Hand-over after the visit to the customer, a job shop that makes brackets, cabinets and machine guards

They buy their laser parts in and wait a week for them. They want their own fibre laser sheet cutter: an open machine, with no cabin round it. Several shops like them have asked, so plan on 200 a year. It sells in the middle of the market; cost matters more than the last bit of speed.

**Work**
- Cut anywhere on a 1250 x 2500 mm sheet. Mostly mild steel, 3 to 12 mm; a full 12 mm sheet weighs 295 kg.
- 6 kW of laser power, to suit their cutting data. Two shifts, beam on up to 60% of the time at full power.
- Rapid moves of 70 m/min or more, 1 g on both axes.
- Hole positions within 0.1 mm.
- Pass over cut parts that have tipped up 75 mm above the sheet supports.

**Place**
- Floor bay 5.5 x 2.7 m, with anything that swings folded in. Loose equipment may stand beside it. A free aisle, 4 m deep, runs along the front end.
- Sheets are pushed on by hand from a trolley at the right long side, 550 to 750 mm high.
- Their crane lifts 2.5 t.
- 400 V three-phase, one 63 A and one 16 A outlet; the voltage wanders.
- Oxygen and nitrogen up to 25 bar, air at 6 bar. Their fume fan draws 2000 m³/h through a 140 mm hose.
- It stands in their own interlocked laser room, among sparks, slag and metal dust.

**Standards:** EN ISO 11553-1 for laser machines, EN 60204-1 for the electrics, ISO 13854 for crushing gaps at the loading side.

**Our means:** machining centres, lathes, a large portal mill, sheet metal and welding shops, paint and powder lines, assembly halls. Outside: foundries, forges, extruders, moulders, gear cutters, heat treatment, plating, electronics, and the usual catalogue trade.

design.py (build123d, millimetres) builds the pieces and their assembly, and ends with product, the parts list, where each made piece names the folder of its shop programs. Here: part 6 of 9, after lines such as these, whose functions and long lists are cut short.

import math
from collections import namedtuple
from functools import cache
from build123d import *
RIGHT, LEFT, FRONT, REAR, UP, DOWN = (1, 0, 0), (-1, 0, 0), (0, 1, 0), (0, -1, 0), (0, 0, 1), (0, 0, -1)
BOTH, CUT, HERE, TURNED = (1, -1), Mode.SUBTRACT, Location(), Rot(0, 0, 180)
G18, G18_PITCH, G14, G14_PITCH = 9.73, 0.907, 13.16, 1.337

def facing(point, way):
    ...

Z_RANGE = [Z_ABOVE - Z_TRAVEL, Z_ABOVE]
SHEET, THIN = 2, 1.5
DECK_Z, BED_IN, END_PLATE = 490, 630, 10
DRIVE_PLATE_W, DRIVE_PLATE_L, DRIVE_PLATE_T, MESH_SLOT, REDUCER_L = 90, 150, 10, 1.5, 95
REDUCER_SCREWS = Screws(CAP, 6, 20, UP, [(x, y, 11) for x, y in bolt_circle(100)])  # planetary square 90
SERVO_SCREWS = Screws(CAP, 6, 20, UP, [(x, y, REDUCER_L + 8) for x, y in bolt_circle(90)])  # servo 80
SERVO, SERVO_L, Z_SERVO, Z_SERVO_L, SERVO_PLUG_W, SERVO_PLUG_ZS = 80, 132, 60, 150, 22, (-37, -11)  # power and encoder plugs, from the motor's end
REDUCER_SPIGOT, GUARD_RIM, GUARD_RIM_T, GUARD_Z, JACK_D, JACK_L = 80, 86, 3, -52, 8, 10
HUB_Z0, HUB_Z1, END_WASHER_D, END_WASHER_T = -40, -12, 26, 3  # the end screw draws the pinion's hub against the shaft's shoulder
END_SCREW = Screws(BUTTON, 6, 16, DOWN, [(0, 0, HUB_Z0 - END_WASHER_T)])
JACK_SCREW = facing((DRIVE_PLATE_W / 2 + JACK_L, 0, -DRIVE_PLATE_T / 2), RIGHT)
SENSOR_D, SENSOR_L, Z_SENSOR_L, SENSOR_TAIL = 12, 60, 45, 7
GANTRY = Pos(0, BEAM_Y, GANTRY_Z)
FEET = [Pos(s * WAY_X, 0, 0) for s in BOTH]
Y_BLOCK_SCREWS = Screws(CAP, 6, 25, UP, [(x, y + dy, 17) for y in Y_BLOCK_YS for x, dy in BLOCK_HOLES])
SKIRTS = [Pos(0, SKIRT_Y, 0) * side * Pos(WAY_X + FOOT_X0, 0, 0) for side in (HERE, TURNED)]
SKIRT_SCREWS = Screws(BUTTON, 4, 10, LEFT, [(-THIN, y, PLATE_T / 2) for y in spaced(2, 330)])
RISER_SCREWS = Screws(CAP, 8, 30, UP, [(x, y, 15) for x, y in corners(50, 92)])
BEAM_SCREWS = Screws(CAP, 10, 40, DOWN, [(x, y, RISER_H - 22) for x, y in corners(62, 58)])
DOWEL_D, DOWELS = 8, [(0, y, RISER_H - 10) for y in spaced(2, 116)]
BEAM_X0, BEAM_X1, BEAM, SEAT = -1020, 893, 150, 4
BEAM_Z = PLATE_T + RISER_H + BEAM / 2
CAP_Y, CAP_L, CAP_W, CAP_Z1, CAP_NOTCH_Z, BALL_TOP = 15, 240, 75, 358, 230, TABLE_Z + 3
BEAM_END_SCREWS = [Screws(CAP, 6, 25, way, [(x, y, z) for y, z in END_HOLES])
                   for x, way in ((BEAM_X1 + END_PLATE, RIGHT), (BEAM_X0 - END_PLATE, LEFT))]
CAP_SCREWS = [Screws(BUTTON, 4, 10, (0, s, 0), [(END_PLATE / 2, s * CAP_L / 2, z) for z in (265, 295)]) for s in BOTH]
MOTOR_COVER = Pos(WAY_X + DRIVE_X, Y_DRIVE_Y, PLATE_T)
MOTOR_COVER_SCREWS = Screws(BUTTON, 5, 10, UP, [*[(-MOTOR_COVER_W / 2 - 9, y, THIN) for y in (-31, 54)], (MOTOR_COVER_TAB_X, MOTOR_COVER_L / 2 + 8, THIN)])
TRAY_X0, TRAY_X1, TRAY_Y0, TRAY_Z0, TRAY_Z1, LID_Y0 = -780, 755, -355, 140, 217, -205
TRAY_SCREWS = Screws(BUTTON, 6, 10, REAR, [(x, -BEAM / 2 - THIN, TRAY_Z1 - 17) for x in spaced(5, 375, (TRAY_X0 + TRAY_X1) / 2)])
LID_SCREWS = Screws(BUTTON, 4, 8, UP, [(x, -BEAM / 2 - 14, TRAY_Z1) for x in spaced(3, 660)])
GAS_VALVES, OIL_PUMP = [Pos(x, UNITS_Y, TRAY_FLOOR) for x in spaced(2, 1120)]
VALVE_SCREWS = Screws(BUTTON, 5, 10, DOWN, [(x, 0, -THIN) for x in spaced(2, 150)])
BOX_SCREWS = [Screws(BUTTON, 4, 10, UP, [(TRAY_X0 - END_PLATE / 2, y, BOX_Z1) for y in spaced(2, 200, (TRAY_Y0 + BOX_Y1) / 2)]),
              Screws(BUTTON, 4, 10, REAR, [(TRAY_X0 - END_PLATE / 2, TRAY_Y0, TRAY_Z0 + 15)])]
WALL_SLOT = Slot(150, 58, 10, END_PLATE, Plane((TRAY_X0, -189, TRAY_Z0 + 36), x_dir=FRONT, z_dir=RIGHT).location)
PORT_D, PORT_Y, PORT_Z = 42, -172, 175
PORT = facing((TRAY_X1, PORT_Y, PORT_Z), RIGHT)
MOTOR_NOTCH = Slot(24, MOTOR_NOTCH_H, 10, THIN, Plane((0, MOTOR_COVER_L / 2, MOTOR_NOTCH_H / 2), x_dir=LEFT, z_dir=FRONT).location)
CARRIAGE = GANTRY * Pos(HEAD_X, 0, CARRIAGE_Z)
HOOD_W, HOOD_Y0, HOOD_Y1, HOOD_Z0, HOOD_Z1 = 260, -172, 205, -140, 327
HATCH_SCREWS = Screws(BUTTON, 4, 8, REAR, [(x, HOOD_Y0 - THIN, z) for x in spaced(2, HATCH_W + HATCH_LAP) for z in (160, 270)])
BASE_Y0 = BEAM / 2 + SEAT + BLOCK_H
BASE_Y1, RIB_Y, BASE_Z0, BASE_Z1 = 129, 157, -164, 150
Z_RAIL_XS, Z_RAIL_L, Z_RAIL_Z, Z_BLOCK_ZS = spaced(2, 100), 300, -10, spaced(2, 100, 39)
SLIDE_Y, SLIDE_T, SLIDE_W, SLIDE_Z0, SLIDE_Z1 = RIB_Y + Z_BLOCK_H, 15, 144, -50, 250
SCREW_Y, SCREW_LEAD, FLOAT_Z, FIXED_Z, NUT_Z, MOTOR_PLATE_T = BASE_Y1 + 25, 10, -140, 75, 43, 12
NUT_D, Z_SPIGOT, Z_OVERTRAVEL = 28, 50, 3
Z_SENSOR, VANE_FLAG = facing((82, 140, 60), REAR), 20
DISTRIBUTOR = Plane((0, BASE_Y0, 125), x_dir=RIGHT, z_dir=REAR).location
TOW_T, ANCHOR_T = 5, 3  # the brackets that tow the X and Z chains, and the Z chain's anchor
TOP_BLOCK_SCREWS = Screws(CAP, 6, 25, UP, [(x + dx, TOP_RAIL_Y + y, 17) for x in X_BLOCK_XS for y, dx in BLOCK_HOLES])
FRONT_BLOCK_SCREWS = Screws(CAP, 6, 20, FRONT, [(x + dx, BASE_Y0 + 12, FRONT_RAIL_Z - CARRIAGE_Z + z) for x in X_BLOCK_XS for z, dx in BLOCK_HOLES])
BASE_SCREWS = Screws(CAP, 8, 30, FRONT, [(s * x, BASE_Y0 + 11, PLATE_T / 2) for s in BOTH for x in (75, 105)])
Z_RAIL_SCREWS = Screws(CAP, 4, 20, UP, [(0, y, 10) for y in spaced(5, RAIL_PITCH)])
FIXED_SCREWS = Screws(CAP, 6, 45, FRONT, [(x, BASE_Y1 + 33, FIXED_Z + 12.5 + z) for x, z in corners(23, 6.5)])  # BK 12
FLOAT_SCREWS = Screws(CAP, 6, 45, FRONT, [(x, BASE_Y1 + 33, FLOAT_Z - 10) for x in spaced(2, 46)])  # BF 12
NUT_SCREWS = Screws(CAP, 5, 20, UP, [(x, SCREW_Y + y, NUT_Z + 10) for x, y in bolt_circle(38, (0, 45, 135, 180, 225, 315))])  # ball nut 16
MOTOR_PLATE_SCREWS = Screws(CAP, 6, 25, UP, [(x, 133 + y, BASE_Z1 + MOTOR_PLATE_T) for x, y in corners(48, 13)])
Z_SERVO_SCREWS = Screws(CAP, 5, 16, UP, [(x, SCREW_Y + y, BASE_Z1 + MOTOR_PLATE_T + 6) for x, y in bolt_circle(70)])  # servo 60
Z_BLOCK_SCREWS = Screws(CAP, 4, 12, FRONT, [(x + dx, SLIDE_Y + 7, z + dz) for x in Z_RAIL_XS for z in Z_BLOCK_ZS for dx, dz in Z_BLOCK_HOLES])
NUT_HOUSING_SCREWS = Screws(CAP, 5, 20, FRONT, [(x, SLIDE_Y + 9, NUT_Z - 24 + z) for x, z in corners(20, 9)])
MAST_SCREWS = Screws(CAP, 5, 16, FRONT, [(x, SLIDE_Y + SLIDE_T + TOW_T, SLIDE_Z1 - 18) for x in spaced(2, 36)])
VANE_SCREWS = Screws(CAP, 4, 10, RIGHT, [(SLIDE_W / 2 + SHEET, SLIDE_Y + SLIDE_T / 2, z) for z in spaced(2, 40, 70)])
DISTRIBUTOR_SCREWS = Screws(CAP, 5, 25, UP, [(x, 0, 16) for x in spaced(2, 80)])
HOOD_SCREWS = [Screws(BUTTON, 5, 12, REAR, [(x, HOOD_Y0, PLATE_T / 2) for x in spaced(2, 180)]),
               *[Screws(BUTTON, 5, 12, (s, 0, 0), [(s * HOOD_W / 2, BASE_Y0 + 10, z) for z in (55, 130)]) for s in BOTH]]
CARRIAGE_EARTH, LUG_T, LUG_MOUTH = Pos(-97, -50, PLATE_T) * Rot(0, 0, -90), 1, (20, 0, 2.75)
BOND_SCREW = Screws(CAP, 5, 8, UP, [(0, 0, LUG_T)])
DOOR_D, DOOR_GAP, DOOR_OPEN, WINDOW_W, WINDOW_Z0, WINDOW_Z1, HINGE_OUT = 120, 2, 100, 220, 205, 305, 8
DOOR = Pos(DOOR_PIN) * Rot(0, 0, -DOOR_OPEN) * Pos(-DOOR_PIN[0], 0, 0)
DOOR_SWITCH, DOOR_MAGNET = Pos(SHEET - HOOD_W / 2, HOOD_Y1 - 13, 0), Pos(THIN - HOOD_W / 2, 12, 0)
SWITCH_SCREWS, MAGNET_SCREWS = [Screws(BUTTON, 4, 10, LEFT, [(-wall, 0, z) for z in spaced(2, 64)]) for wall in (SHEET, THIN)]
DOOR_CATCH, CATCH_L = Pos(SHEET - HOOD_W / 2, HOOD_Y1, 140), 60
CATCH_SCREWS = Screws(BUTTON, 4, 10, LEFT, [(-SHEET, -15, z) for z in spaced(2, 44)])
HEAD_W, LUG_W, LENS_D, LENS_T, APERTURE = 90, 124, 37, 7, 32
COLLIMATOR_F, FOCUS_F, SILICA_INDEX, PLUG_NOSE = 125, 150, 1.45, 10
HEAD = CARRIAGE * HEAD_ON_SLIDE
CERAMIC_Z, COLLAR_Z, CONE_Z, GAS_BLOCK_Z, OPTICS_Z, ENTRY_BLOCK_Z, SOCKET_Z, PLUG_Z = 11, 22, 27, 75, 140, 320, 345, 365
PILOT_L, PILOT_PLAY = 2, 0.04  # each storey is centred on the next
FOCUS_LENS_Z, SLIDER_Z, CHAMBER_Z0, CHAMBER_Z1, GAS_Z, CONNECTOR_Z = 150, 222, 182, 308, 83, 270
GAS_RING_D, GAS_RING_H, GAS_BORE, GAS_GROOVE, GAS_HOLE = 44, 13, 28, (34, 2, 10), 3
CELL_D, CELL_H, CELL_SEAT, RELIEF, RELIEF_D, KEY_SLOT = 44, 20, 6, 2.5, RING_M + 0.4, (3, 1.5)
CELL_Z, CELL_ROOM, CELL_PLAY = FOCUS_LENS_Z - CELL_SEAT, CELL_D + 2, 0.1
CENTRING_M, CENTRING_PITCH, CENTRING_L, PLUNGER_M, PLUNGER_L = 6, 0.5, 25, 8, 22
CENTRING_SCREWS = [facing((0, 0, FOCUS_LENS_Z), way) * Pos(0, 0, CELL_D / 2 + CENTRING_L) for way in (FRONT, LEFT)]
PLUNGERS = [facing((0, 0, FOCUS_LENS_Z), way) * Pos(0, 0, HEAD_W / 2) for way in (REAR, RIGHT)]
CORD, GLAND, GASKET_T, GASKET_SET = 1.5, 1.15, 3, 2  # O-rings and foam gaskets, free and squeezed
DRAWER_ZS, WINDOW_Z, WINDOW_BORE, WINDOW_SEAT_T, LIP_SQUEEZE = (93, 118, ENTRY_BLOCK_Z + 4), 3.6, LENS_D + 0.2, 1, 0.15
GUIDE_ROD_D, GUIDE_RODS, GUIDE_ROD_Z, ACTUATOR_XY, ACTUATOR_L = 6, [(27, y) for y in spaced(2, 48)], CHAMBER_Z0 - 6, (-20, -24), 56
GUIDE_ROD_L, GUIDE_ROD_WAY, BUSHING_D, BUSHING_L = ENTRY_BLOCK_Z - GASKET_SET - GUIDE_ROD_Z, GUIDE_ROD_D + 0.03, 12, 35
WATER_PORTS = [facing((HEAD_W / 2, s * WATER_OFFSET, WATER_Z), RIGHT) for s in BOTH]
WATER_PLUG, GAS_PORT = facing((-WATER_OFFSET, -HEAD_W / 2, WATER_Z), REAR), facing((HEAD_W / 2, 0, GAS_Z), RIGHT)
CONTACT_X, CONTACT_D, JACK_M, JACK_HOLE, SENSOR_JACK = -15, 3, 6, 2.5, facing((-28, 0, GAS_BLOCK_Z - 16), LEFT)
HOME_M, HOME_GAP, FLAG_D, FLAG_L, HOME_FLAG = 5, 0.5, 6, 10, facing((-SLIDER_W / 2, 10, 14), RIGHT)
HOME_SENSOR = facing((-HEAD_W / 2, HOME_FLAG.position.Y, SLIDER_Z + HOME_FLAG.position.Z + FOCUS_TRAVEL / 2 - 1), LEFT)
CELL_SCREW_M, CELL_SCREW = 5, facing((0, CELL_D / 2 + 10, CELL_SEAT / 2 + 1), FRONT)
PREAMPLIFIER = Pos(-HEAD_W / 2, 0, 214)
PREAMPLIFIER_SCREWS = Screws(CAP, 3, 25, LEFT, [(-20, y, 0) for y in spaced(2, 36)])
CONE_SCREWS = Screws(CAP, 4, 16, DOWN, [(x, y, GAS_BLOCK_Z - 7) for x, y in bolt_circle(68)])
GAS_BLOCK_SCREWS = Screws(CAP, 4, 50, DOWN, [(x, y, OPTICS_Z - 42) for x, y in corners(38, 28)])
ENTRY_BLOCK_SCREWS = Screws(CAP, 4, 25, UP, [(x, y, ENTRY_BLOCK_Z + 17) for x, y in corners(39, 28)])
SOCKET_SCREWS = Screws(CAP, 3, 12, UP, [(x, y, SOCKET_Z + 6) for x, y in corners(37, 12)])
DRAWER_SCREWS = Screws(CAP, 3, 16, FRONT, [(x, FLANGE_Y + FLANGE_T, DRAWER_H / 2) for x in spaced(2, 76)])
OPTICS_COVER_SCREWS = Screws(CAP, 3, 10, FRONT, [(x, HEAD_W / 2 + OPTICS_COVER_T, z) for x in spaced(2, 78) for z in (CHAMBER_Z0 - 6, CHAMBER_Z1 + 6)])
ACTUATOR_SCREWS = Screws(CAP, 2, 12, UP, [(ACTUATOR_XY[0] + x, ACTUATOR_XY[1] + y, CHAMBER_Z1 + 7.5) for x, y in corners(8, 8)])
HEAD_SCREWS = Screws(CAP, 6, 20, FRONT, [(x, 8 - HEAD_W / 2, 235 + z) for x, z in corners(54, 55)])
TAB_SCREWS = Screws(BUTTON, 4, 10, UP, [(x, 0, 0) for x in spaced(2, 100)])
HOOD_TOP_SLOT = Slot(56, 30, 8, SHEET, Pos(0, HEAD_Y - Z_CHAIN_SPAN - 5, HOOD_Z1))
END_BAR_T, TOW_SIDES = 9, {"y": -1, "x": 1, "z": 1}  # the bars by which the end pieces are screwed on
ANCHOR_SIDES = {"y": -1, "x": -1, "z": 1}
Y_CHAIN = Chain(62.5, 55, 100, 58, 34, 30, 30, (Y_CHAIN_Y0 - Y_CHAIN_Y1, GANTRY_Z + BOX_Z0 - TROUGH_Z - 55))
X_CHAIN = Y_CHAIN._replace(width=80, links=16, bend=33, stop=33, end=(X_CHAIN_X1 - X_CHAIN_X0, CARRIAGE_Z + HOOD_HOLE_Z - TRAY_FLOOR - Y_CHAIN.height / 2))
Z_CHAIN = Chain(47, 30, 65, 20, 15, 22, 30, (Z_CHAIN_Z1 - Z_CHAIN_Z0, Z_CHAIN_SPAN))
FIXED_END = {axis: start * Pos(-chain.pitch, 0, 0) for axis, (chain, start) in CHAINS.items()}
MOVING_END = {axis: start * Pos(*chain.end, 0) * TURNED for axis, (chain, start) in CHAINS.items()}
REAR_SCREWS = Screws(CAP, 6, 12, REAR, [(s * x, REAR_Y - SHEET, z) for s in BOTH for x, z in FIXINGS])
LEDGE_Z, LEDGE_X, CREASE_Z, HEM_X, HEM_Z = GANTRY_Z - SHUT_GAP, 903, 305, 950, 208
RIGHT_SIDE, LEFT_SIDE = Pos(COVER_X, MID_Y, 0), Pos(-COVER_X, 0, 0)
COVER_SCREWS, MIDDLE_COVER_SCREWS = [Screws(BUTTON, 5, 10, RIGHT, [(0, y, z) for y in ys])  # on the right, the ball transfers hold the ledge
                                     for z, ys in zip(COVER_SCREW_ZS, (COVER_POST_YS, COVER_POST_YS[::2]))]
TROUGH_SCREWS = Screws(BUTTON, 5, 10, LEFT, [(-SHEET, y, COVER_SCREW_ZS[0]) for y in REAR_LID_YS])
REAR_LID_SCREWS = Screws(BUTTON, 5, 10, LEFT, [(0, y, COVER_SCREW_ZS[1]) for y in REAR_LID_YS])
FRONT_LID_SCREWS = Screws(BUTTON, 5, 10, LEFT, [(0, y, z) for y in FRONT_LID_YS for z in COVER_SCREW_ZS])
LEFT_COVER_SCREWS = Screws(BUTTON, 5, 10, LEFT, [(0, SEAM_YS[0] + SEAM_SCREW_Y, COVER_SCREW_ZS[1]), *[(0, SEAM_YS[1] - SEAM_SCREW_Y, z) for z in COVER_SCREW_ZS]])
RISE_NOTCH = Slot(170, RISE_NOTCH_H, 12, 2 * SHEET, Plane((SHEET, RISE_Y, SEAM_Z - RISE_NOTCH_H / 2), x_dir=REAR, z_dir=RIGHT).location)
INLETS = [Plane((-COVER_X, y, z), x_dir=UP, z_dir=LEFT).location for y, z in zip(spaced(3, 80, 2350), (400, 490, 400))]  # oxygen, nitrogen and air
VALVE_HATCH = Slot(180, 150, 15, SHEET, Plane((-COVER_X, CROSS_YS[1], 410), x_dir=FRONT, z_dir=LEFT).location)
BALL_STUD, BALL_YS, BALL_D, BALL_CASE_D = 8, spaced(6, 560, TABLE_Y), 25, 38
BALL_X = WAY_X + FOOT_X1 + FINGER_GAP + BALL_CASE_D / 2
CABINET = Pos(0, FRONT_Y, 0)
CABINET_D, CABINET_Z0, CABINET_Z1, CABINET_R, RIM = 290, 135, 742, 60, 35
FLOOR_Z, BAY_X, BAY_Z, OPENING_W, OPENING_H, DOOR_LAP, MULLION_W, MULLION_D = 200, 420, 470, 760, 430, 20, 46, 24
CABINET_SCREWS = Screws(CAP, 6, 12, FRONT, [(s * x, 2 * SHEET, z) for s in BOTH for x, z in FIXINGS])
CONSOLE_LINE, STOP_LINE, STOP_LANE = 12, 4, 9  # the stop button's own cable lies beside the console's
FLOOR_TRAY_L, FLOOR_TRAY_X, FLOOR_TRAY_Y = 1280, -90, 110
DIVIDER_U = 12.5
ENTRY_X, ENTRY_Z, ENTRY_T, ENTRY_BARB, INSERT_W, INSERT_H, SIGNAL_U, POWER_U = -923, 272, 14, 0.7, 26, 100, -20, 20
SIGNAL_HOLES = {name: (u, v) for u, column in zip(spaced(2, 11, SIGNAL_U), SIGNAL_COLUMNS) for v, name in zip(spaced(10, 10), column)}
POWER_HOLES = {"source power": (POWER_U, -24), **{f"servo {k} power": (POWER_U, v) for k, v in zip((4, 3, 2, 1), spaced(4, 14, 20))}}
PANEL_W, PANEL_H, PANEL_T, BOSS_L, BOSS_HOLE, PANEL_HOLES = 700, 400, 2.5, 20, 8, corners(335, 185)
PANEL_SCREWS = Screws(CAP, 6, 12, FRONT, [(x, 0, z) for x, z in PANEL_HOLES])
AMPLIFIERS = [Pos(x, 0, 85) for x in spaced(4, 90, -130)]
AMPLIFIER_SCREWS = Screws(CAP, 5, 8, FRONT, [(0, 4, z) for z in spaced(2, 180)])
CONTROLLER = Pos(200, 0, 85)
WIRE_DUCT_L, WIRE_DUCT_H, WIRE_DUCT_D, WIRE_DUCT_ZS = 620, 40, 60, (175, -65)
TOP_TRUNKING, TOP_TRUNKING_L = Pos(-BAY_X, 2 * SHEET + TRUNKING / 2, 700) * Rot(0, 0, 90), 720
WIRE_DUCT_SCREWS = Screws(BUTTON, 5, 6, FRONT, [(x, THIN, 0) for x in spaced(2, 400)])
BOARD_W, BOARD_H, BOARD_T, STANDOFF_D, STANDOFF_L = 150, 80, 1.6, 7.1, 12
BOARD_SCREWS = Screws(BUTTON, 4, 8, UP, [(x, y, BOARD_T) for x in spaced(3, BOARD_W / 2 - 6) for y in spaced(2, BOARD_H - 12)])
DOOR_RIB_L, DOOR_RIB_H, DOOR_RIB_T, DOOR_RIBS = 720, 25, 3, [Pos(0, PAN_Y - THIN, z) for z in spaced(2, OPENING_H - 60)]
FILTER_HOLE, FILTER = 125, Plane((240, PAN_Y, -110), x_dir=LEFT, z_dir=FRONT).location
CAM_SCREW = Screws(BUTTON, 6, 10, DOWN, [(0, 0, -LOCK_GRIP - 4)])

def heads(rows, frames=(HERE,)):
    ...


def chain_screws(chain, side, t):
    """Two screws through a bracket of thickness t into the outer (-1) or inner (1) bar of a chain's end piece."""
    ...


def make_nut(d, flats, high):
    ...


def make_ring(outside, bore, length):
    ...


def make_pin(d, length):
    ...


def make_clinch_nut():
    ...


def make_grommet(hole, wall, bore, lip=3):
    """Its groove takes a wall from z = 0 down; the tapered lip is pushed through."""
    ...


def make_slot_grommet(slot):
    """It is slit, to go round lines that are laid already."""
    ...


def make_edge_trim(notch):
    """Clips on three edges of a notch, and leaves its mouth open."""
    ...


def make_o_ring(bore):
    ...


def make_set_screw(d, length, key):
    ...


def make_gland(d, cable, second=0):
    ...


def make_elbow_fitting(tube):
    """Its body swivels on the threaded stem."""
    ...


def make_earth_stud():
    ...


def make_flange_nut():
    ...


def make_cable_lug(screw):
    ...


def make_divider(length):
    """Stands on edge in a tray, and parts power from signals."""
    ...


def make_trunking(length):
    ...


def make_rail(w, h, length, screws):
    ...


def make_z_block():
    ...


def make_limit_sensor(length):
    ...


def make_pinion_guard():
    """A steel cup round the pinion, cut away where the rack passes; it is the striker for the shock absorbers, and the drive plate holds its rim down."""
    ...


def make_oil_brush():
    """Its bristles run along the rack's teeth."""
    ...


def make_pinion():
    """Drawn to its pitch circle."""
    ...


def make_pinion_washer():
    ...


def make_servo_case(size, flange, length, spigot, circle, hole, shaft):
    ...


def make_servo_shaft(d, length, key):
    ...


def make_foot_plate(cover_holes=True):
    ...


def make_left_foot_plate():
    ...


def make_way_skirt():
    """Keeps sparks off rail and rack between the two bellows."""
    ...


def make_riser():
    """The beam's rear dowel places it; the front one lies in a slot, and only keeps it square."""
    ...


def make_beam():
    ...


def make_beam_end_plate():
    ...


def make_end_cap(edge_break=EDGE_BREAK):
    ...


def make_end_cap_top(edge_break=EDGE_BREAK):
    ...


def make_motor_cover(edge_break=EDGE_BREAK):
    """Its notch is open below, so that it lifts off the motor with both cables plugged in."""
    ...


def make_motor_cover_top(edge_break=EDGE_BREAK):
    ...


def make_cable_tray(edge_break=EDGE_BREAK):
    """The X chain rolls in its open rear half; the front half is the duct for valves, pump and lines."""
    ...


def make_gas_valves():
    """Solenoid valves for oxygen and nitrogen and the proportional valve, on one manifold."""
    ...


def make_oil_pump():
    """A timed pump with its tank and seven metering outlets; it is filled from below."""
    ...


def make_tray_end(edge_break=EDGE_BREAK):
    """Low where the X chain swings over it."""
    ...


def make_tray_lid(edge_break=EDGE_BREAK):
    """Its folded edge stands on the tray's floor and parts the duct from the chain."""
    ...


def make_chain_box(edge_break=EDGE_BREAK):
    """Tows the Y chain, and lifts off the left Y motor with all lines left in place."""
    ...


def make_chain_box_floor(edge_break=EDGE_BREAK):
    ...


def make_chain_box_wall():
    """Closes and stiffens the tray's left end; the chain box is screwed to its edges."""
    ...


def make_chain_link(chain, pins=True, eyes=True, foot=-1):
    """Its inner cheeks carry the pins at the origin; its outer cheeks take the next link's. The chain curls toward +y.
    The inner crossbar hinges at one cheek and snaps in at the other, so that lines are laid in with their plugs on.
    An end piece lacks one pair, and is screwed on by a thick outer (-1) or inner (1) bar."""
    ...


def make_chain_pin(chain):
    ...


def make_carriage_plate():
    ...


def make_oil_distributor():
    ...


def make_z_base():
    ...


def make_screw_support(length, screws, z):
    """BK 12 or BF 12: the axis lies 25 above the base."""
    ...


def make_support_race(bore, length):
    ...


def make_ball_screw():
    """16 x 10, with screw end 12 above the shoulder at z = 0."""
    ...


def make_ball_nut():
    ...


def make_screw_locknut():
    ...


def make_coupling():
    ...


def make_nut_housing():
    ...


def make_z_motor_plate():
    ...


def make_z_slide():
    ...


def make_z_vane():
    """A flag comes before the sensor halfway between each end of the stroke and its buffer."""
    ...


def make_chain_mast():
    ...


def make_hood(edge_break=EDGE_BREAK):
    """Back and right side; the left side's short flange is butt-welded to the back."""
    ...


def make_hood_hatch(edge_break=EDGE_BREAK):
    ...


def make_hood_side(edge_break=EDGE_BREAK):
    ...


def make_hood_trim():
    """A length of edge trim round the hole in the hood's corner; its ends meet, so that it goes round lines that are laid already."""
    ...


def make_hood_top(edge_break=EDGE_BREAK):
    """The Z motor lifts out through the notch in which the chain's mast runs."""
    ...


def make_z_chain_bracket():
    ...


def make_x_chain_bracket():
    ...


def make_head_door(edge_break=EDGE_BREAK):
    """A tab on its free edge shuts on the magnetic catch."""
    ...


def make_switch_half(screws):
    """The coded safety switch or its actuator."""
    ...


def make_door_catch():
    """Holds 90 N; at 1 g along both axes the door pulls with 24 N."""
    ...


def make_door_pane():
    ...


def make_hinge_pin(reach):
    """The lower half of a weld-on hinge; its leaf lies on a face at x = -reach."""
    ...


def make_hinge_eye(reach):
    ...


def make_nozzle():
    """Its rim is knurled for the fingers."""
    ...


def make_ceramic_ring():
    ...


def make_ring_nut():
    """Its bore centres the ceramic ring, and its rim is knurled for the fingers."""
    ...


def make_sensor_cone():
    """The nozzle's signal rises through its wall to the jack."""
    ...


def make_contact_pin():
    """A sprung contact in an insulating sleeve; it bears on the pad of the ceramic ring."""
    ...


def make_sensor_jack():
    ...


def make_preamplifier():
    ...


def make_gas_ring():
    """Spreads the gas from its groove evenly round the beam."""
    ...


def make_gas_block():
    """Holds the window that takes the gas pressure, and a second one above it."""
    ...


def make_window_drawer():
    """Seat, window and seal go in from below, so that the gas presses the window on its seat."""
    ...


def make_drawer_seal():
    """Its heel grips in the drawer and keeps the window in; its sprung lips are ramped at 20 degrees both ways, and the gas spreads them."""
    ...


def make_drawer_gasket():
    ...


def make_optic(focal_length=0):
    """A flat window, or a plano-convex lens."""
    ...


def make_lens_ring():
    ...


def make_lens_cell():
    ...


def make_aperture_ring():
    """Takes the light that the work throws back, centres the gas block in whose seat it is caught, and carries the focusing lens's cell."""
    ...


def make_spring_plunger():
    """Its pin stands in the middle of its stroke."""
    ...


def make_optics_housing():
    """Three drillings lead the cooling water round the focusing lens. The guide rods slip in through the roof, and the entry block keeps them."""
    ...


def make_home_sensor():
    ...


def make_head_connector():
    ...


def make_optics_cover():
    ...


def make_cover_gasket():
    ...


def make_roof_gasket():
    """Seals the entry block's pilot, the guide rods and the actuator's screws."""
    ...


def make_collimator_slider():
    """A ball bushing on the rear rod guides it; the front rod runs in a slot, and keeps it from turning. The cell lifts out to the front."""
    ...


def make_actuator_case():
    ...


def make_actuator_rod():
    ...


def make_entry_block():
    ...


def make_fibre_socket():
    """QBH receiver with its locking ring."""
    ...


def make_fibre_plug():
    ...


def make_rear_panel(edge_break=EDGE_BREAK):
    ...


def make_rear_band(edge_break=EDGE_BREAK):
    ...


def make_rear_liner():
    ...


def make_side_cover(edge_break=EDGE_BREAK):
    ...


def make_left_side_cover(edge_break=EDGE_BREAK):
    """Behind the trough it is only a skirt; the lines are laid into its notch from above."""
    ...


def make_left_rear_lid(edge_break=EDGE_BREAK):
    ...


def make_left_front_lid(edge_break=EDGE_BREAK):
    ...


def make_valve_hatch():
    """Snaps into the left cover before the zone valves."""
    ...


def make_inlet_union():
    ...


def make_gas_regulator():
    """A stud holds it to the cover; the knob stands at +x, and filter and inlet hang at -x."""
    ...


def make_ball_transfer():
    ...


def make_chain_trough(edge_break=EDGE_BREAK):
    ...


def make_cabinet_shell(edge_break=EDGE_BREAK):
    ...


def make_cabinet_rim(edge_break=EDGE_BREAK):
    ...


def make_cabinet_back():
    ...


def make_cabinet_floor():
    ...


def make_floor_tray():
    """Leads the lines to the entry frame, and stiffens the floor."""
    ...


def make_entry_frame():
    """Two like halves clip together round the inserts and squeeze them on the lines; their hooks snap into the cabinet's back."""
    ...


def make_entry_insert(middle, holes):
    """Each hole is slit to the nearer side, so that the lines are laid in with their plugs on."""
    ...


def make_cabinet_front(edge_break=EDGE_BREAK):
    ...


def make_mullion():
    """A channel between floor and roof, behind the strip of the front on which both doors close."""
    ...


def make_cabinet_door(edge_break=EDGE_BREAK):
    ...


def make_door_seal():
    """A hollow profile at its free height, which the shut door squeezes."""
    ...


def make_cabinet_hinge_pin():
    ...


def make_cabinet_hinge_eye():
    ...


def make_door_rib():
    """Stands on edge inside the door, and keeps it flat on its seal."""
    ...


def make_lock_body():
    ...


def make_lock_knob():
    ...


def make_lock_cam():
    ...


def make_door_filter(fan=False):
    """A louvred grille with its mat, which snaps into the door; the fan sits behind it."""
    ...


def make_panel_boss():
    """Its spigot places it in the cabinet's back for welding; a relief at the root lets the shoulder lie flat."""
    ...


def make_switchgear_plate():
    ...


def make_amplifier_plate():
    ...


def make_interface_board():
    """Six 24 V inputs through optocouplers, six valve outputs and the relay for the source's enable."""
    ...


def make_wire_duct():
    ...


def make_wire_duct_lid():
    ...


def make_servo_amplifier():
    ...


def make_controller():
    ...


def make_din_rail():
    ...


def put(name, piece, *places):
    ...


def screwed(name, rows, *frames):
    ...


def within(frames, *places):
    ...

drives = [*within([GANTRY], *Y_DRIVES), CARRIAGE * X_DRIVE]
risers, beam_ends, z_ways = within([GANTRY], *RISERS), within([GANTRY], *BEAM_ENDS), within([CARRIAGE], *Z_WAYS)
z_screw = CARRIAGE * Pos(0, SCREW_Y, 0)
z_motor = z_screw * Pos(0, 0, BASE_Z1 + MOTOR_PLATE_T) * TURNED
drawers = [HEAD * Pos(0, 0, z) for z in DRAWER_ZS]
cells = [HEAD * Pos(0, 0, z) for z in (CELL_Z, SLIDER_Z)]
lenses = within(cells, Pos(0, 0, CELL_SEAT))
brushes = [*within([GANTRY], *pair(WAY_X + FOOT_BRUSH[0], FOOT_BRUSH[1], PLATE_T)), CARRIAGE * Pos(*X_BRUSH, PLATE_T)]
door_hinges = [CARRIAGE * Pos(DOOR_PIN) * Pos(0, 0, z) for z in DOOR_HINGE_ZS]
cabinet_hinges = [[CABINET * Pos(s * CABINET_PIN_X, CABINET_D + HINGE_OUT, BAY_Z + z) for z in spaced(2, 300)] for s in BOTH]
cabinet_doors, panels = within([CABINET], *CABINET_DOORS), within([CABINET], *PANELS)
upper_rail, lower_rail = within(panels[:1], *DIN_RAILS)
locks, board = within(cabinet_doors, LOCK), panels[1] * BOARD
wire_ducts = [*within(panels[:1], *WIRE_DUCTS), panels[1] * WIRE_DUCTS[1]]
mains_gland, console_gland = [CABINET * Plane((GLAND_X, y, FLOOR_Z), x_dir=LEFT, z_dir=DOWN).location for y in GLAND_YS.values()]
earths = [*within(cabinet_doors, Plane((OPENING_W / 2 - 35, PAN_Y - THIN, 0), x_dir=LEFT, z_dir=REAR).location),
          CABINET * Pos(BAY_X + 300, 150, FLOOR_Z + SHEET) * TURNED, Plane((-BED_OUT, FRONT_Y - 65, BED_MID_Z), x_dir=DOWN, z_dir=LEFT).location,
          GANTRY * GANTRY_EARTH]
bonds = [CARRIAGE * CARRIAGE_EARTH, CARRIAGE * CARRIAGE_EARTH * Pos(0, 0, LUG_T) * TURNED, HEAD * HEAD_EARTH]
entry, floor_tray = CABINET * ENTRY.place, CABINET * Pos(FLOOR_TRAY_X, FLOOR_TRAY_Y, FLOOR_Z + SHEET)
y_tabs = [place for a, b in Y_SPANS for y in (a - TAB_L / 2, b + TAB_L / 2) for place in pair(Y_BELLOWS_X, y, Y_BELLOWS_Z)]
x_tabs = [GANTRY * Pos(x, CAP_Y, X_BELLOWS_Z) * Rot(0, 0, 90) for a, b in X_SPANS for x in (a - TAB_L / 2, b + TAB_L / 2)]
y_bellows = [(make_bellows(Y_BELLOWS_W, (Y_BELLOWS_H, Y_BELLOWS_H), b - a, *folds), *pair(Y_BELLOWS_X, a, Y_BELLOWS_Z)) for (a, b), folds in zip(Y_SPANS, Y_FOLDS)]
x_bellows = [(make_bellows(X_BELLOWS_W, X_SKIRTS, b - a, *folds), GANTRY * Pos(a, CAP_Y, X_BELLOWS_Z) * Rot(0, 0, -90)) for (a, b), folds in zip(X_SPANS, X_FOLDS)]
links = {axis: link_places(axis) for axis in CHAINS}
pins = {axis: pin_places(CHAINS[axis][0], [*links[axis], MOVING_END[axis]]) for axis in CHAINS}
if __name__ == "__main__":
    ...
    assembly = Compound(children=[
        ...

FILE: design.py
        *screwed("Reducer screw", REDUCER_SCREWS, *drives),  # Reducer screw
        *put("Y pinion", make_pinion(), *drives[:2]),  # Y pinion
        *put("X pinion", make_pinion(), drives[2]),  # X pinion
        *put("Pinion washer", make_pinion_washer(), *within(drives, Pos(0, 0, HUB_Z0 - END_WASHER_T))),  # Pinion washer
        *screwed("Pinion end screw", END_SCREW, *drives),  # Pinion end screw
        *put("Servo case", make_servo_case(SERVO, 8, SERVO_L, 70, 90, 6.6, 19), *within(drives, Pos(0, 0, REDUCER_L))),  # Servo case
        *put("Servo shaft", make_servo_shaft(19, 35, 6), *within(drives, Pos(0, 0, REDUCER_L))),  # Servo shaft
        *screwed("Servo screw", SERVO_SCREWS, *drives),  # Servo screw
        *put("Jack screw", make_set_screw(JACK_D, JACK_L, 4), *within(drives, JACK_SCREW)),  # Jack screw
        *put("Pinion guard", make_pinion_guard(), *drives),  # Pinion guard
        *put("Oil brush", make_oil_brush(), *brushes),  # Oil brush

        *put("Right foot plate", make_foot_plate(), GANTRY * FEET[0]),  # Right foot plate
        *put("Left foot plate", make_left_foot_plate(), GANTRY * FEET[1]),  # Left foot plate
        *screwed("Y block screw", Y_BLOCK_SCREWS, *within([GANTRY], *FEET)),  # Y block screw
        *put("Way skirt", make_way_skirt(), *within([GANTRY], *SKIRTS)),  # Way skirt
        *screwed("Skirt screw", SKIRT_SCREWS, *within([GANTRY], *SKIRTS)),  # Skirt screw
        *put("Riser", make_riser(), *risers),  # Riser
        *screwed("Riser screw", RISER_SCREWS, *risers),  # Riser screw
        *put("Dowel", make_pin(DOWEL_D, 20), *within(risers, *map(Pos, DOWELS))),  # Dowel
        *put("Beam", make_beam(), GANTRY * Pos(0, 0, BEAM_Z)),  # Beam
        *screwed("Beam screw", BEAM_SCREWS, *risers),  # Beam screw
        *put("Beam end plate", make_beam_end_plate(), *[GANTRY * Pos(x, CAP_Y, 0) for x in (BEAM_X1, BEAM_X0 - END_PLATE)]),  # Beam end plate
        *screwed("Beam end screw", BEAM_END_SCREWS, GANTRY),  # Beam end screw
        *put("End cap", make_end_cap(), *beam_ends),  # End cap
        *put("End cap top", make_end_cap_top(), *beam_ends),  # End cap top
        *screwed("End cap screw", CAP_SCREWS, *beam_ends),  # End cap screw
        *put("Motor cover", make_motor_cover(), GANTRY * MOTOR_COVER),  # Motor cover
        *put("Motor cover top", make_motor_cover_top(), GANTRY * MOTOR_COVER),  # Motor cover top
        *put("Motor cover trim", make_edge_trim(MOTOR_NOTCH), GANTRY * MOTOR_COVER * MOTOR_NOTCH.place),  # Motor cover trim
        *screwed("Motor cover screw", MOTOR_COVER_SCREWS, GANTRY * MOTOR_COVER),  # Motor cover screw
        *put("Cable tray", make_cable_tray(), GANTRY),  # Cable tray
        *put("Tray end", make_tray_end(), GANTRY * Pos(TRAY_X1 - THIN, 0, 0)),  # Tray end
        *screwed("Tray screw", TRAY_SCREWS, GANTRY),  # Tray screw
        *put("Clinch nut", make_clinch_nut(), *within(heads(LID_SCREWS, [GANTRY]), facing((0, 0, -2 * THIN), DOWN))),  # Clinch nut
        *put("Gas valves", make_gas_valves(), GANTRY * GAS_VALVES),  # Gas valves
        *screwed("Valve screw", VALVE_SCREWS, GANTRY * GAS_VALVES),  # Valve screw
        *put("Oil pump", make_oil_pump(), GANTRY * OIL_PUMP),  # Oil pump
        *screwed("Pump screw", VALVE_SCREWS, GANTRY * OIL_PUMP),  # Pump screw
        *put("Tray lid", make_tray_lid(), GANTRY),  # Tray lid
        *screwed("Lid screw", LID_SCREWS, GANTRY),  # Lid screw
        *put("Chain box", make_chain_box(), GANTRY),  # Chain box
        *put("Chain box floor", make_chain_box_floor(), GANTRY),  # Chain box floor
        *put("Chain box wall", make_chain_box_wall(), GANTRY * Pos(TRAY_X0, 0, 0)),  # Chain box wall
        *screwed("Chain box screw", BOX_SCREWS, GANTRY),  # Chain box screw
        *put("Wall grommet", make_slot_grommet(WALL_SLOT), GANTRY * WALL_SLOT.place),  # Wall grommet
        *put("Port grommet", make_grommet(PORT_D, THIN, PORT_D - 4), GANTRY * PORT),  # Port grommet

        *put("Carriage plate", make_carriage_plate(), CARRIAGE),  # Carriage plate
        *screwed("Top block screw", TOP_BLOCK_SCREWS, CARRIAGE),  # Top block screw
        *put("Bonding lug", make_cable_lug(BOND_SCREW.d), *bonds),  # Bonding lug
        *screwed("Bonding screw", BOND_SCREW, *bonds[1:]),  # Bonding screw
        *put("Oil distributor", make_oil_distributor(), CARRIAGE * DISTRIBUTOR),  # Oil distributor
        *screwed("Distributor screw", DISTRIBUTOR_SCREWS, CARRIAGE * DISTRIBUTOR),  # Distributor screw
        *put("Z base", make_z_base(), CARRIAGE),  # Z base
        *screwed("Front block screw", FRONT_BLOCK_SCREWS, CARRIAGE),  # Front block screw
        *screwed("Z base screw", BASE_SCREWS, CARRIAGE),  # Z base screw
        *put("Z rail", make_rail(15, 15, Z_RAIL_L, Z_RAIL_SCREWS), *z_ways),  # Z rail
        *screwed("Z rail screw", Z_RAIL_SCREWS, *z_ways),  # Z rail screw
        *put("Z block", make_z_block(), *[way * Pos(0, z - Z_RAIL_Z, 0) * side for z in Z_BLOCK_ZS for way, side in zip(z_ways, (TURNED, HERE))]),  # Z block
        *put("Fixed support", make_screw_support(25, FIXED_SCREWS, FIXED_Z), z_screw * Pos(0, 0, FIXED_Z)),  # Fixed support
        *put("Fixed race", make_support_race(12, 25), z_screw * Pos(0, 0, FIXED_Z)),  # Fixed race
        *put("Floating support", make_screw_support(20, FLOAT_SCREWS, FLOAT_Z - 20), z_screw * Pos(0, 0, FLOAT_Z - 20)),  # Floating support
        *put("Floating race", make_support_race(10, 20), z_screw * Pos(0, 0, FLOAT_Z - 20)),  # Floating race
        *screwed("Support screw", [FIXED_SCREWS, FLOAT_SCREWS], CARRIAGE),  # Support screw
        *put("Ball screw", make_ball_screw(), z_screw * Pos(0, 0, FIXED_Z)),  # Ball screw
        *put("Ball nut", make_ball_nut(), z_screw * Pos(0, 0, NUT_Z)),  # Ball nut
        *put("Upper Z buffer", make_ring(28, 18, FIXED_Z - NUT_Z - 10 - Z_RANGE[1] - Z_OVERTRAVEL), z_screw * facing((0, 0, FIXED_Z), DOWN)),  # Upper Z buffer
        *put("Lower Z buffer", make_ring(28, 18, NUT_Z - 47 + Z_RANGE[0] - Z_OVERTRAVEL - FLOAT_Z), z_screw * Pos(0, 0, FLOAT_Z)),  # Lower Z buffer
        *put("Screw locknut", make_screw_locknut(), z_screw * Pos(0, 0, FIXED_Z + 25)),  # Screw locknut
        *put("Coupling", make_coupling(), z_screw * Pos(0, 0, FIXED_Z + 37)),  # Coupling
        *put("Nut housing", make_nut_housing(), z_screw * Pos(0, 0, NUT_Z)),  # Nut housing
        *screwed("Ball nut screw", NUT_SCREWS, CARRIAGE),  # Ball nut screw
        *put("Z motor plate", make_z_motor_plate(), z_screw * Pos(0, 0, BASE_Z1)),  # Z motor plate
        *screwed("Motor plate screw", MOTOR_PLATE_SCREWS, CARRIAGE),  # Motor plate screw
        *put("Z servo case", make_servo_case(Z_SERVO, 6, Z_SERVO_L, 50, 70, 5.5, 14), z_motor),  # Z servo case
        *put("Z servo shaft", make_servo_shaft(14, 30, 0), z_motor),  # Z servo shaft
        *screwed("Z servo screw", Z_SERVO_SCREWS, CARRIAGE),  # Z servo screw
        *put("Z slide", make_z_slide(), CARRIAGE * Pos(0, SLIDE_Y, 0)),  # Z slide
        *screwed("Z block screw", Z_BLOCK_SCREWS, CARRIAGE),  # Z block screw
        *screwed("Nut housing screw", NUT_HOUSING_SCREWS, CARRIAGE),  # Nut housing screw
        *put("Z sensor", make_limit_sensor(Z_SENSOR_L), CARRIAGE * Z_SENSOR),  # Z sensor
        *put("Z sensor nut", make_nut(SENSOR_D, 18, 6), CARRIAGE * Z_SENSOR * Pos(0, 0, Z_SENSOR.position.Y - BASE_Y0)),  # Z sensor nut
        *put("Z vane", make_z_vane(), CARRIAGE),  # Z vane
        *screwed("Vane screw", VANE_SCREWS, CARRIAGE),  # Vane screw
        *put("Chain mast", make_chain_mast(), CARRIAGE),  # Chain mast
        *screwed("Mast screw", MAST_SCREWS, CARRIAGE),  # Mast screw
        *put("Hood", make_hood(), CARRIAGE),  # Hood
        *put("Hood side", make_hood_side(), CARRIAGE),  # Hood side
        *put("Hood top", make_hood_top(), CARRIAGE * Pos(0, 0, HOOD_Z1)),  # Hood top
        *put("Hood hatch", make_hood_hatch(), CARRIAGE),  # Hood hatch
        *screwed("Hatch screw", HATCH_SCREWS, CARRIAGE),  # Hatch screw
        *put("Hatch nut", make_clinch_nut(), *within(heads(HATCH_SCREWS, [CARRIAGE]), facing((0, 0, -THIN - SHEET), DOWN))),  # Hatch nut
        *put("Z chain bracket", make_z_chain_bracket(), CARRIAGE),  # Z chain bracket
        *put("X chain bracket", make_x_chain_bracket(), CARRIAGE),  # X chain bracket
        *screwed("Hood screw", HOOD_SCREWS, CARRIAGE),  # Hood screw
        *put("Hood grommet", make_hood_trim(), CARRIAGE),  # Hood grommet
        *put("Hood top grommet", make_slot_grommet(HOOD_TOP_SLOT), CARRIAGE * HOOD_TOP_SLOT.place),  # Hood top grommet
        *put("Door switch", make_switch_half(SWITCH_SCREWS), CARRIAGE * DOOR_SWITCH),  # Door switch
        *screwed("Door switch screw", SWITCH_SCREWS, CARRIAGE * DOOR_SWITCH),  # Door switch screw
        *put("Door catch", make_door_catch(), CARRIAGE * DOOR_CATCH),  # Door catch
        *screwed("Door catch screw", CATCH_SCREWS, CARRIAGE * DOOR_CATCH),  # Door catch screw
        *put("Door magnet", make_switch_half(MAGNET_SCREWS), CARRIAGE * DOOR * DOOR_MAGNET),  # Door magnet

        *screwed("Door magnet screw", MAGNET_SCREWS, CARRIAGE * DOOR * DOOR_MAGNET),  # Door magnet screw
        *put("Head door", make_head_door(), CARRIAGE * DOOR),  # Head door
        *put("Door pane", make_door_pane(), CARRIAGE * DOOR * Pos(0, DOOR_D - THIN, (WINDOW_Z0 + WINDOW_Z1) / 2)),  # Door pane
        *put("Door hinge pin", make_hinge_pin(HINGE_OUT), *door_hinges),  # Door hinge pin
        *put("Door hinge eye", make_hinge_eye(HINGE_OUT), *within(door_hinges, Rot(0, 0, -DOOR_OPEN))),  # Door hinge eye

        *put("Nozzle", make_nozzle(), HEAD),  # Nozzle
        *put("Ceramic ring", make_ceramic_ring(), HEAD),  # Ceramic ring
        *put("Ring nut", make_ring_nut(), HEAD),  # Ring nut
        *put("Sensor cone", make_sensor_cone(), HEAD),  # Sensor cone
        *screwed("Cone screw", CONE_SCREWS, HEAD),  # Cone screw
        *put("Ceramic seal", make_o_ring(16), HEAD * Pos(0, 0, CONE_Z + GLAND / 2)),  # Ceramic seal
        *put("Contact pin", make_contact_pin(), HEAD * Pos(CONTACT_X, 0, CONE_Z)),  # Contact pin
        *put("Sensor jack", make_sensor_jack(), HEAD * SENSOR_JACK),  # Sensor jack
        *put("Cone seal", make_o_ring(45), HEAD * Pos(0, 0, GAS_BLOCK_Z + GLAND / 2)),  # Cone seal
        *put("Gas ring", make_gas_ring(), HEAD * Pos(0, 0, GAS_BLOCK_Z + PILOT_L)),  # Gas ring
        *put("Gas block", make_gas_block(), HEAD),  # Gas block
        *screwed("Gas block screw", GAS_BLOCK_SCREWS, HEAD),  # Gas block screw
        *put("Housing seal", make_o_ring(CELL_ROOM + 1), HEAD * Pos(0, 0, OPTICS_Z + GLAND / 2)),  # Housing seal
        *put("Gas fitting", make_elbow_fitting(8), HEAD * GAS_PORT),  # Gas fitting
        *put("Window drawer", make_window_drawer(), *drawers),  # Window drawer
        *put("Protective window", make_optic(), *within(drawers, Pos(0, 0, WINDOW_Z))),  # Protective window
        *put("Window seat", make_ring(LENS_D, APERTURE, WINDOW_SEAT_T), *within(drawers, Pos(0, 0, WINDOW_Z + LENS_T))),  # Window seat
        *put("Drawer seal", make_drawer_seal(), *drawers),  # Drawer seal
        *put("Drawer gasket", make_drawer_gasket(), *drawers),  # Drawer gasket
        *screwed("Drawer screw", DRAWER_SCREWS, *drawers),  # Drawer screw
        *put("Optics housing", make_optics_housing(), HEAD),  # Optics housing
        *screwed("Head screw", HEAD_SCREWS, HEAD),  # Head screw
        *put("Head connector", make_head_connector(), HEAD * facing((-HEAD_W / 2, 0, CONNECTOR_Z), LEFT)),  # Head connector
        *put("Water fitting", make_elbow_fitting(6), *within([HEAD], *WATER_PORTS)),  # Water fitting
        *put("Water plug", make_set_screw(G18, 8, 5), HEAD * WATER_PLUG),  # Water plug
        *put("Home sensor", make_home_sensor(), HEAD * HOME_SENSOR),  # Home sensor
        *put("Preamplifier", make_preamplifier(), HEAD * PREAMPLIFIER),  # Preamplifier
        *screwed("Preamplifier screw", PREAMPLIFIER_SCREWS, HEAD * PREAMPLIFIER),  # Preamplifier screw
        *put("Optics cover", make_optics_cover(), HEAD),  # Optics cover
        *put("Cover gasket", make_cover_gasket(), HEAD),  # Cover gasket
        *screwed("Optics cover screw", OPTICS_COVER_SCREWS, HEAD),  # Optics cover screw
        *put("Focusing lens", make_optic(FOCUS_F), lenses[0]),  # Focusing lens
        *put("Collimator lens", make_optic(COLLIMATOR_F), lenses[1] * facing((0, 0, LENS_T), DOWN)),  # Collimator lens
        *put("Lens ring", make_lens_ring(), *within(lenses, Pos(0, 0, LENS_T))),  # Lens ring
        *put("Lens cell", make_lens_cell(), *cells),  # Lens cell
        *put("Aperture ring", make_aperture_ring(), HEAD),  # Aperture ring
        *put("Centring screw", make_set_screw(CENTRING_M, CENTRING_L, 3), *within([HEAD], *CENTRING_SCREWS)),  # Centring screw
        *put("Centring plunger", make_spring_plunger(), *within([HEAD], *PLUNGERS)),  # Centring plunger
        *put("Cell screw", make_set_screw(CELL_SCREW_M, 10, 2.5), cells[1] * CELL_SCREW),  # Cell screw
        *put("Collimator slider", make_collimator_slider(), HEAD * Pos(0, 0, SLIDER_Z)),  # Collimator slider
        *put("Slider bushing", make_ring(BUSHING_D - 0.03, GUIDE_ROD_WAY, BUSHING_L), cells[1] * Pos(*GUIDE_RODS[0], CELL_H - BUSHING_L)),  # Slider bushing
        *put("Home flag", make_pin(FLAG_D, FLAG_L), cells[1] * HOME_FLAG),  # Home flag
        *put("Guide rod", make_pin(GUIDE_ROD_D - 0.01, GUIDE_ROD_L), *[HEAD * Pos(x, y, GUIDE_ROD_Z) for x, y in GUIDE_RODS]),  # Guide rod
        *put("Focus actuator case", make_actuator_case(), HEAD * Pos(*ACTUATOR_XY, CHAMBER_Z1)),  # Focus actuator case
        *put("Focus actuator rod", make_actuator_rod(), HEAD * Pos(*ACTUATOR_XY, SLIDER_Z + 20)),  # Focus actuator rod
        *screwed("Actuator screw", ACTUATOR_SCREWS, HEAD),  # Actuator screw
        *put("Roof gasket", make_roof_gasket(), HEAD * Pos(0, 0, ENTRY_BLOCK_Z - GASKET_SET)),  # Roof gasket
        *put("Entry block", make_entry_block(), HEAD),  # Entry block
        *screwed("Entry block screw", ENTRY_BLOCK_SCREWS, HEAD),  # Entry block screw
        *put("Socket seal", make_o_ring(GAS_BORE + 1), HEAD * Pos(0, 0, SOCKET_Z - GLAND / 2)),  # Socket seal
        *put("Fibre socket", make_fibre_socket(), HEAD * Pos(0, 0, SOCKET_Z)),  # Fibre socket
        *screwed("Socket screw", SOCKET_SCREWS, HEAD),  # Socket screw
        *put("Fibre plug", make_fibre_plug(), HEAD * Pos(0, 0, PLUG_Z)),  # Fibre plug

        *put("Rear bellows", *y_bellows[0]),  # Rear bellows
        *put("Front bellows", *y_bellows[1]),  # Front bellows
        *screwed("Y bellows screw", TAB_SCREWS, *y_tabs),  # Y bellows screw
        *put("Left bellows", *x_bellows[0]),  # Left bellows
        *put("Right bellows", *x_bellows[1]),  # Right bellows
        *screwed("X bellows screw", TAB_SCREWS, *x_tabs),  # X bellows screw
        *put("Y chain link", make_chain_link(Y_CHAIN), *links["y"]),  # Y chain link
        *put("Y chain anchor", make_chain_link(Y_CHAIN, pins=False), FIXED_END["y"]),  # Y chain anchor
        *put("Y chain end", make_chain_link(Y_CHAIN, eyes=False), MOVING_END["y"]),  # Y chain end
        *put("Y chain pin", make_chain_pin(Y_CHAIN), *pins["y"]),  # Y chain pin
        *screwed("Y anchor screw", chain_screws(Y_CHAIN, -1, SHEET), FIXED_END["y"]),  # Y anchor screw
        *screwed("Y tow screw", chain_screws(Y_CHAIN, -1, THIN), MOVING_END["y"]),  # Y tow screw
        *put("X chain link", make_chain_link(X_CHAIN), *links["x"]),  # X chain link
        *put("X chain anchor", make_chain_link(X_CHAIN, pins=False), FIXED_END["x"]),  # X chain anchor
        *put("X chain end", make_chain_link(X_CHAIN, eyes=False, foot=TOW_SIDES["x"]), MOVING_END["x"]),  # X chain end
        *put("X chain pin", make_chain_pin(X_CHAIN), *pins["x"]),  # X chain pin
        *screwed("X anchor screw", chain_screws(X_CHAIN, -1, THIN), FIXED_END["x"]),  # X anchor screw
        *screwed("X tow screw", chain_screws(X_CHAIN, 1, TOW_T), MOVING_END["x"]),  # X tow screw
        *put("Z chain link", make_chain_link(Z_CHAIN), *links["z"]),  # Z chain link
        *put("Z chain anchor", make_chain_link(Z_CHAIN, pins=False, foot=ANCHOR_SIDES["z"]), FIXED_END["z"]),  # Z chain anchor
        *put("Z chain end", make_chain_link(Z_CHAIN, eyes=False, foot=TOW_SIDES["z"]), MOVING_END["z"]),  # Z chain end
        *put("Z chain pin", make_chain_pin(Z_CHAIN), *pins["z"]),  # Z chain pin
        *screwed("Z anchor screw", chain_screws(Z_CHAIN, ANCHOR_SIDES["z"], ANCHOR_T), FIXED_END["z"]),  # Z anchor screw
        *screwed("Z tow screw", chain_screws(Z_CHAIN, 1, TOW_T), MOVING_END["z"]),  # Z tow screw

        *put("Rear panel", make_rear_panel(), HERE),  # Rear panel
        *put("Rear band", make_rear_band(), HERE),  # Rear band
        *put("Rear liner", make_rear_liner(), HERE),  # Rear liner
        *screwed("Rear cover screw", REAR_SCREWS),  # Rear cover screw
        *put("Right side cover", make_side_cover(), RIGHT_SIDE),  # Right side cover
        *screwed("Right cover screw", COVER_SCREWS, RIGHT_SIDE),  # Right cover screw
        *screwed("Middle cover screw", MIDDLE_COVER_SCREWS, RIGHT_SIDE),  # Middle cover screw
        *put("Left side cover", make_left_side_cover(), LEFT_SIDE),  # Left side cover
        *screwed("Left cover screw", LEFT_COVER_SCREWS, LEFT_SIDE),  # Left cover screw
        *put("Left rear lid", make_left_rear_lid(), LEFT_SIDE),  # Left rear lid
        *put("Left front lid", make_left_front_lid(), LEFT_SIDE),  # Left front lid
        *screwed("Left lid screw", [REAR_LID_SCREWS, FRONT_LID_SCREWS], LEFT_SIDE),  # Left lid screw
        *put("Ball transfer", make_ball_transfer(), *[Pos(BALL_X, y, LEDGE_Z) for y in BALL_YS]),  # Ball transfer
        *put("Gas regulator", make_gas_regulator(), *INLETS[:2]),  # Gas regulator
        *put("Inlet union", make_inlet_union(), INLETS[2]),  # Inlet union
        *put("Inlet nut", make_nut(14, 21, 7), *within(INLETS, Pos(0, 0, -SHEET - 7))),  # Inlet nut
        *put("Chain trough", make_chain_trough(), LEFT_SIDE),  # Chain trough
        *screwed("Trough screw", TROUGH_SCREWS, LEFT_SIDE),  # Trough screw
        *put("Slot grommet", make_edge_trim(RISE_NOTCH), LEFT_SIDE * RISE_NOTCH.place),  # Slot grommet
        *put("Valve hatch", make_valve_hatch(), VALVE_HATCH.place),  # Valve hatch

        *put("Cabinet shell", make_cabinet_shell(), CABINET),  # Cabinet shell
        *put("Cabinet rim", make_cabinet_rim(), CABINET),  # Cabinet rim
        *put("Cabinet back", make_cabinet_back(), CABINET),  # Cabinet back
        *put("Cabinet floor", make_cabinet_floor(), CABINET * Pos(0, 0, FLOOR_Z)),  # Cabinet floor
        *put("Floor tray", make_floor_tray(), floor_tray),  # Floor tray
        *put("Floor divider", make_divider(FLOOR_TRAY_L), floor_tray * Pos(0, DIVIDER_U, 0) * Rot(0, 0, 90)),  # Floor divider
        *put("Cabinet front", make_cabinet_front(), CABINET * Pos(0, CABINET_D, 0)),  # Cabinet front
        *put("Mullion", make_mullion(), CABINET * Pos(0, CABINET_D, 0)),  # Mullion
        *screwed("Cabinet screw", CABINET_SCREWS, CABINET),  # Cabinet screw
        *put("Cabinet door", make_cabinet_door(), *cabinet_doors),  # Cabinet door
        *put("Cabinet hinge pin", make_cabinet_hinge_pin(), *within(cabinet_hinges[0] + cabinet_hinges[1], Rot(0, 0, 90))),  # Cabinet hinge pin
        *put("Cabinet hinge eye", make_cabinet_hinge_eye(), *cabinet_hinges[0], *within(cabinet_hinges[1], TURNED)),  # Cabinet hinge eye
        *put("Door rib", make_door_rib(), *within(cabinet_doors, *DOOR_RIBS)),  # Door rib
        *put("Door seal", make_door_seal(), *cabinet_doors),  # Door seal
        *put("Lock body", make_lock_body(), *locks),  # Lock body
        *put("Lock nut", make_nut(22, 27, 6), *within(locks, Pos(0, 0, -THIN - 6))),  # Lock nut
        *put("Lock knob", make_lock_knob(), *locks),  # Lock knob
        *put("Lock cam", make_lock_cam(), *locks),  # Lock cam
        *screwed("Cam screw", CAM_SCREW, *locks),  # Cam screw
        *put("Filter fan", make_door_filter(fan=True), cabinet_doors[0] * FILTER),  # Filter fan
        *put("Exit filter", make_door_filter(), cabinet_doors[1] * FILTER),  # Exit filter
        *put("Mains gland", make_gland(32, 22), mains_gland),  # Mains gland
        *put("Mains gland nut", make_nut(32, 41, 7), mains_gland * Pos(0, 0, -SHEET - 7)),  # Mains gland nut
        *put("Console gland", make_gland(25, CONSOLE_LINE, STOP_LINE), console_gland),  # Console gland
        *put("Console gland nut", make_nut(25, 32, 6), console_gland * Pos(0, 0, -SHEET - 6)),  # Console gland nut
        *put("Entry frame", make_entry_frame(), entry * TURNED, entry),  # Entry frame
        *put("Signal insert", make_entry_insert(SIGNAL_U, SIGNAL_HOLES), entry),  # Signal insert
        *put("Power insert", make_entry_insert(POWER_U, POWER_HOLES), entry),  # Power insert
        *put("Earth stud", make_earth_stud(), *earths),  # Earth stud
        *put("Earth lug", make_cable_lug(6), *within(earths, Pos(0, 0, 3))),  # Earth lug
        *put("Earth nut", make_flange_nut(), *within(earths, Pos(0, 0, 3 + LUG_T))),  # Earth nut
        *put("Panel boss", make_panel_boss(), *within(panels, *[facing((x, -PANEL_T, z), REAR) for x, z in PANEL_HOLES])),  # Panel boss
        *put("Switchgear plate", make_switchgear_plate(), panels[0]),  # Switchgear plate
        *put("Amplifier plate", make_amplifier_plate(), panels[1]),  # Amplifier plate
        *screwed("Panel screw", PANEL_SCREWS, *panels),  # Panel screw
        *put("Servo amplifier", make_servo_amplifier(), *within(panels[1:], *AMPLIFIERS)),  # Servo amplifier
        *put("Controller", make_controller(), panels[1] * CONTROLLER),  # Controller
        *screwed("Amplifier screw", AMPLIFIER_SCREWS, *within(panels[1:], *AMPLIFIERS, CONTROLLER)),  # Amplifier screw
        *put("Standoff", make_ring(STANDOFF_D, BOARD_SCREWS.d, STANDOFF_L), *within(heads(BOARD_SCREWS, [board]), Pos(0, 0, -BOARD_T - STANDOFF_L))),  # Standoff
        *put("Interface board", make_interface_board(), board),  # Interface board
        *screwed("Board screw", BOARD_SCREWS, board),  # Board screw
        *put("Wire duct", make_wire_duct(), *wire_ducts),  # Wire duct
        *screwed("Wire duct screw", WIRE_DUCT_SCREWS, *wire_ducts),  # Wire duct screw
        *put("Wire duct lid", make_wire_duct_lid(), *within(wire_ducts, Pos(0, WIRE_DUCT_D, 0))),  # Wire duct lid
        *put("Top trunking", make_trunking(TOP_TRUNKING_L), CABINET * TOP_TRUNKING),  # Top trunking
        *put("DIN rail", make_din_rail(), upper_rail, lower_rail),  # DIN rail
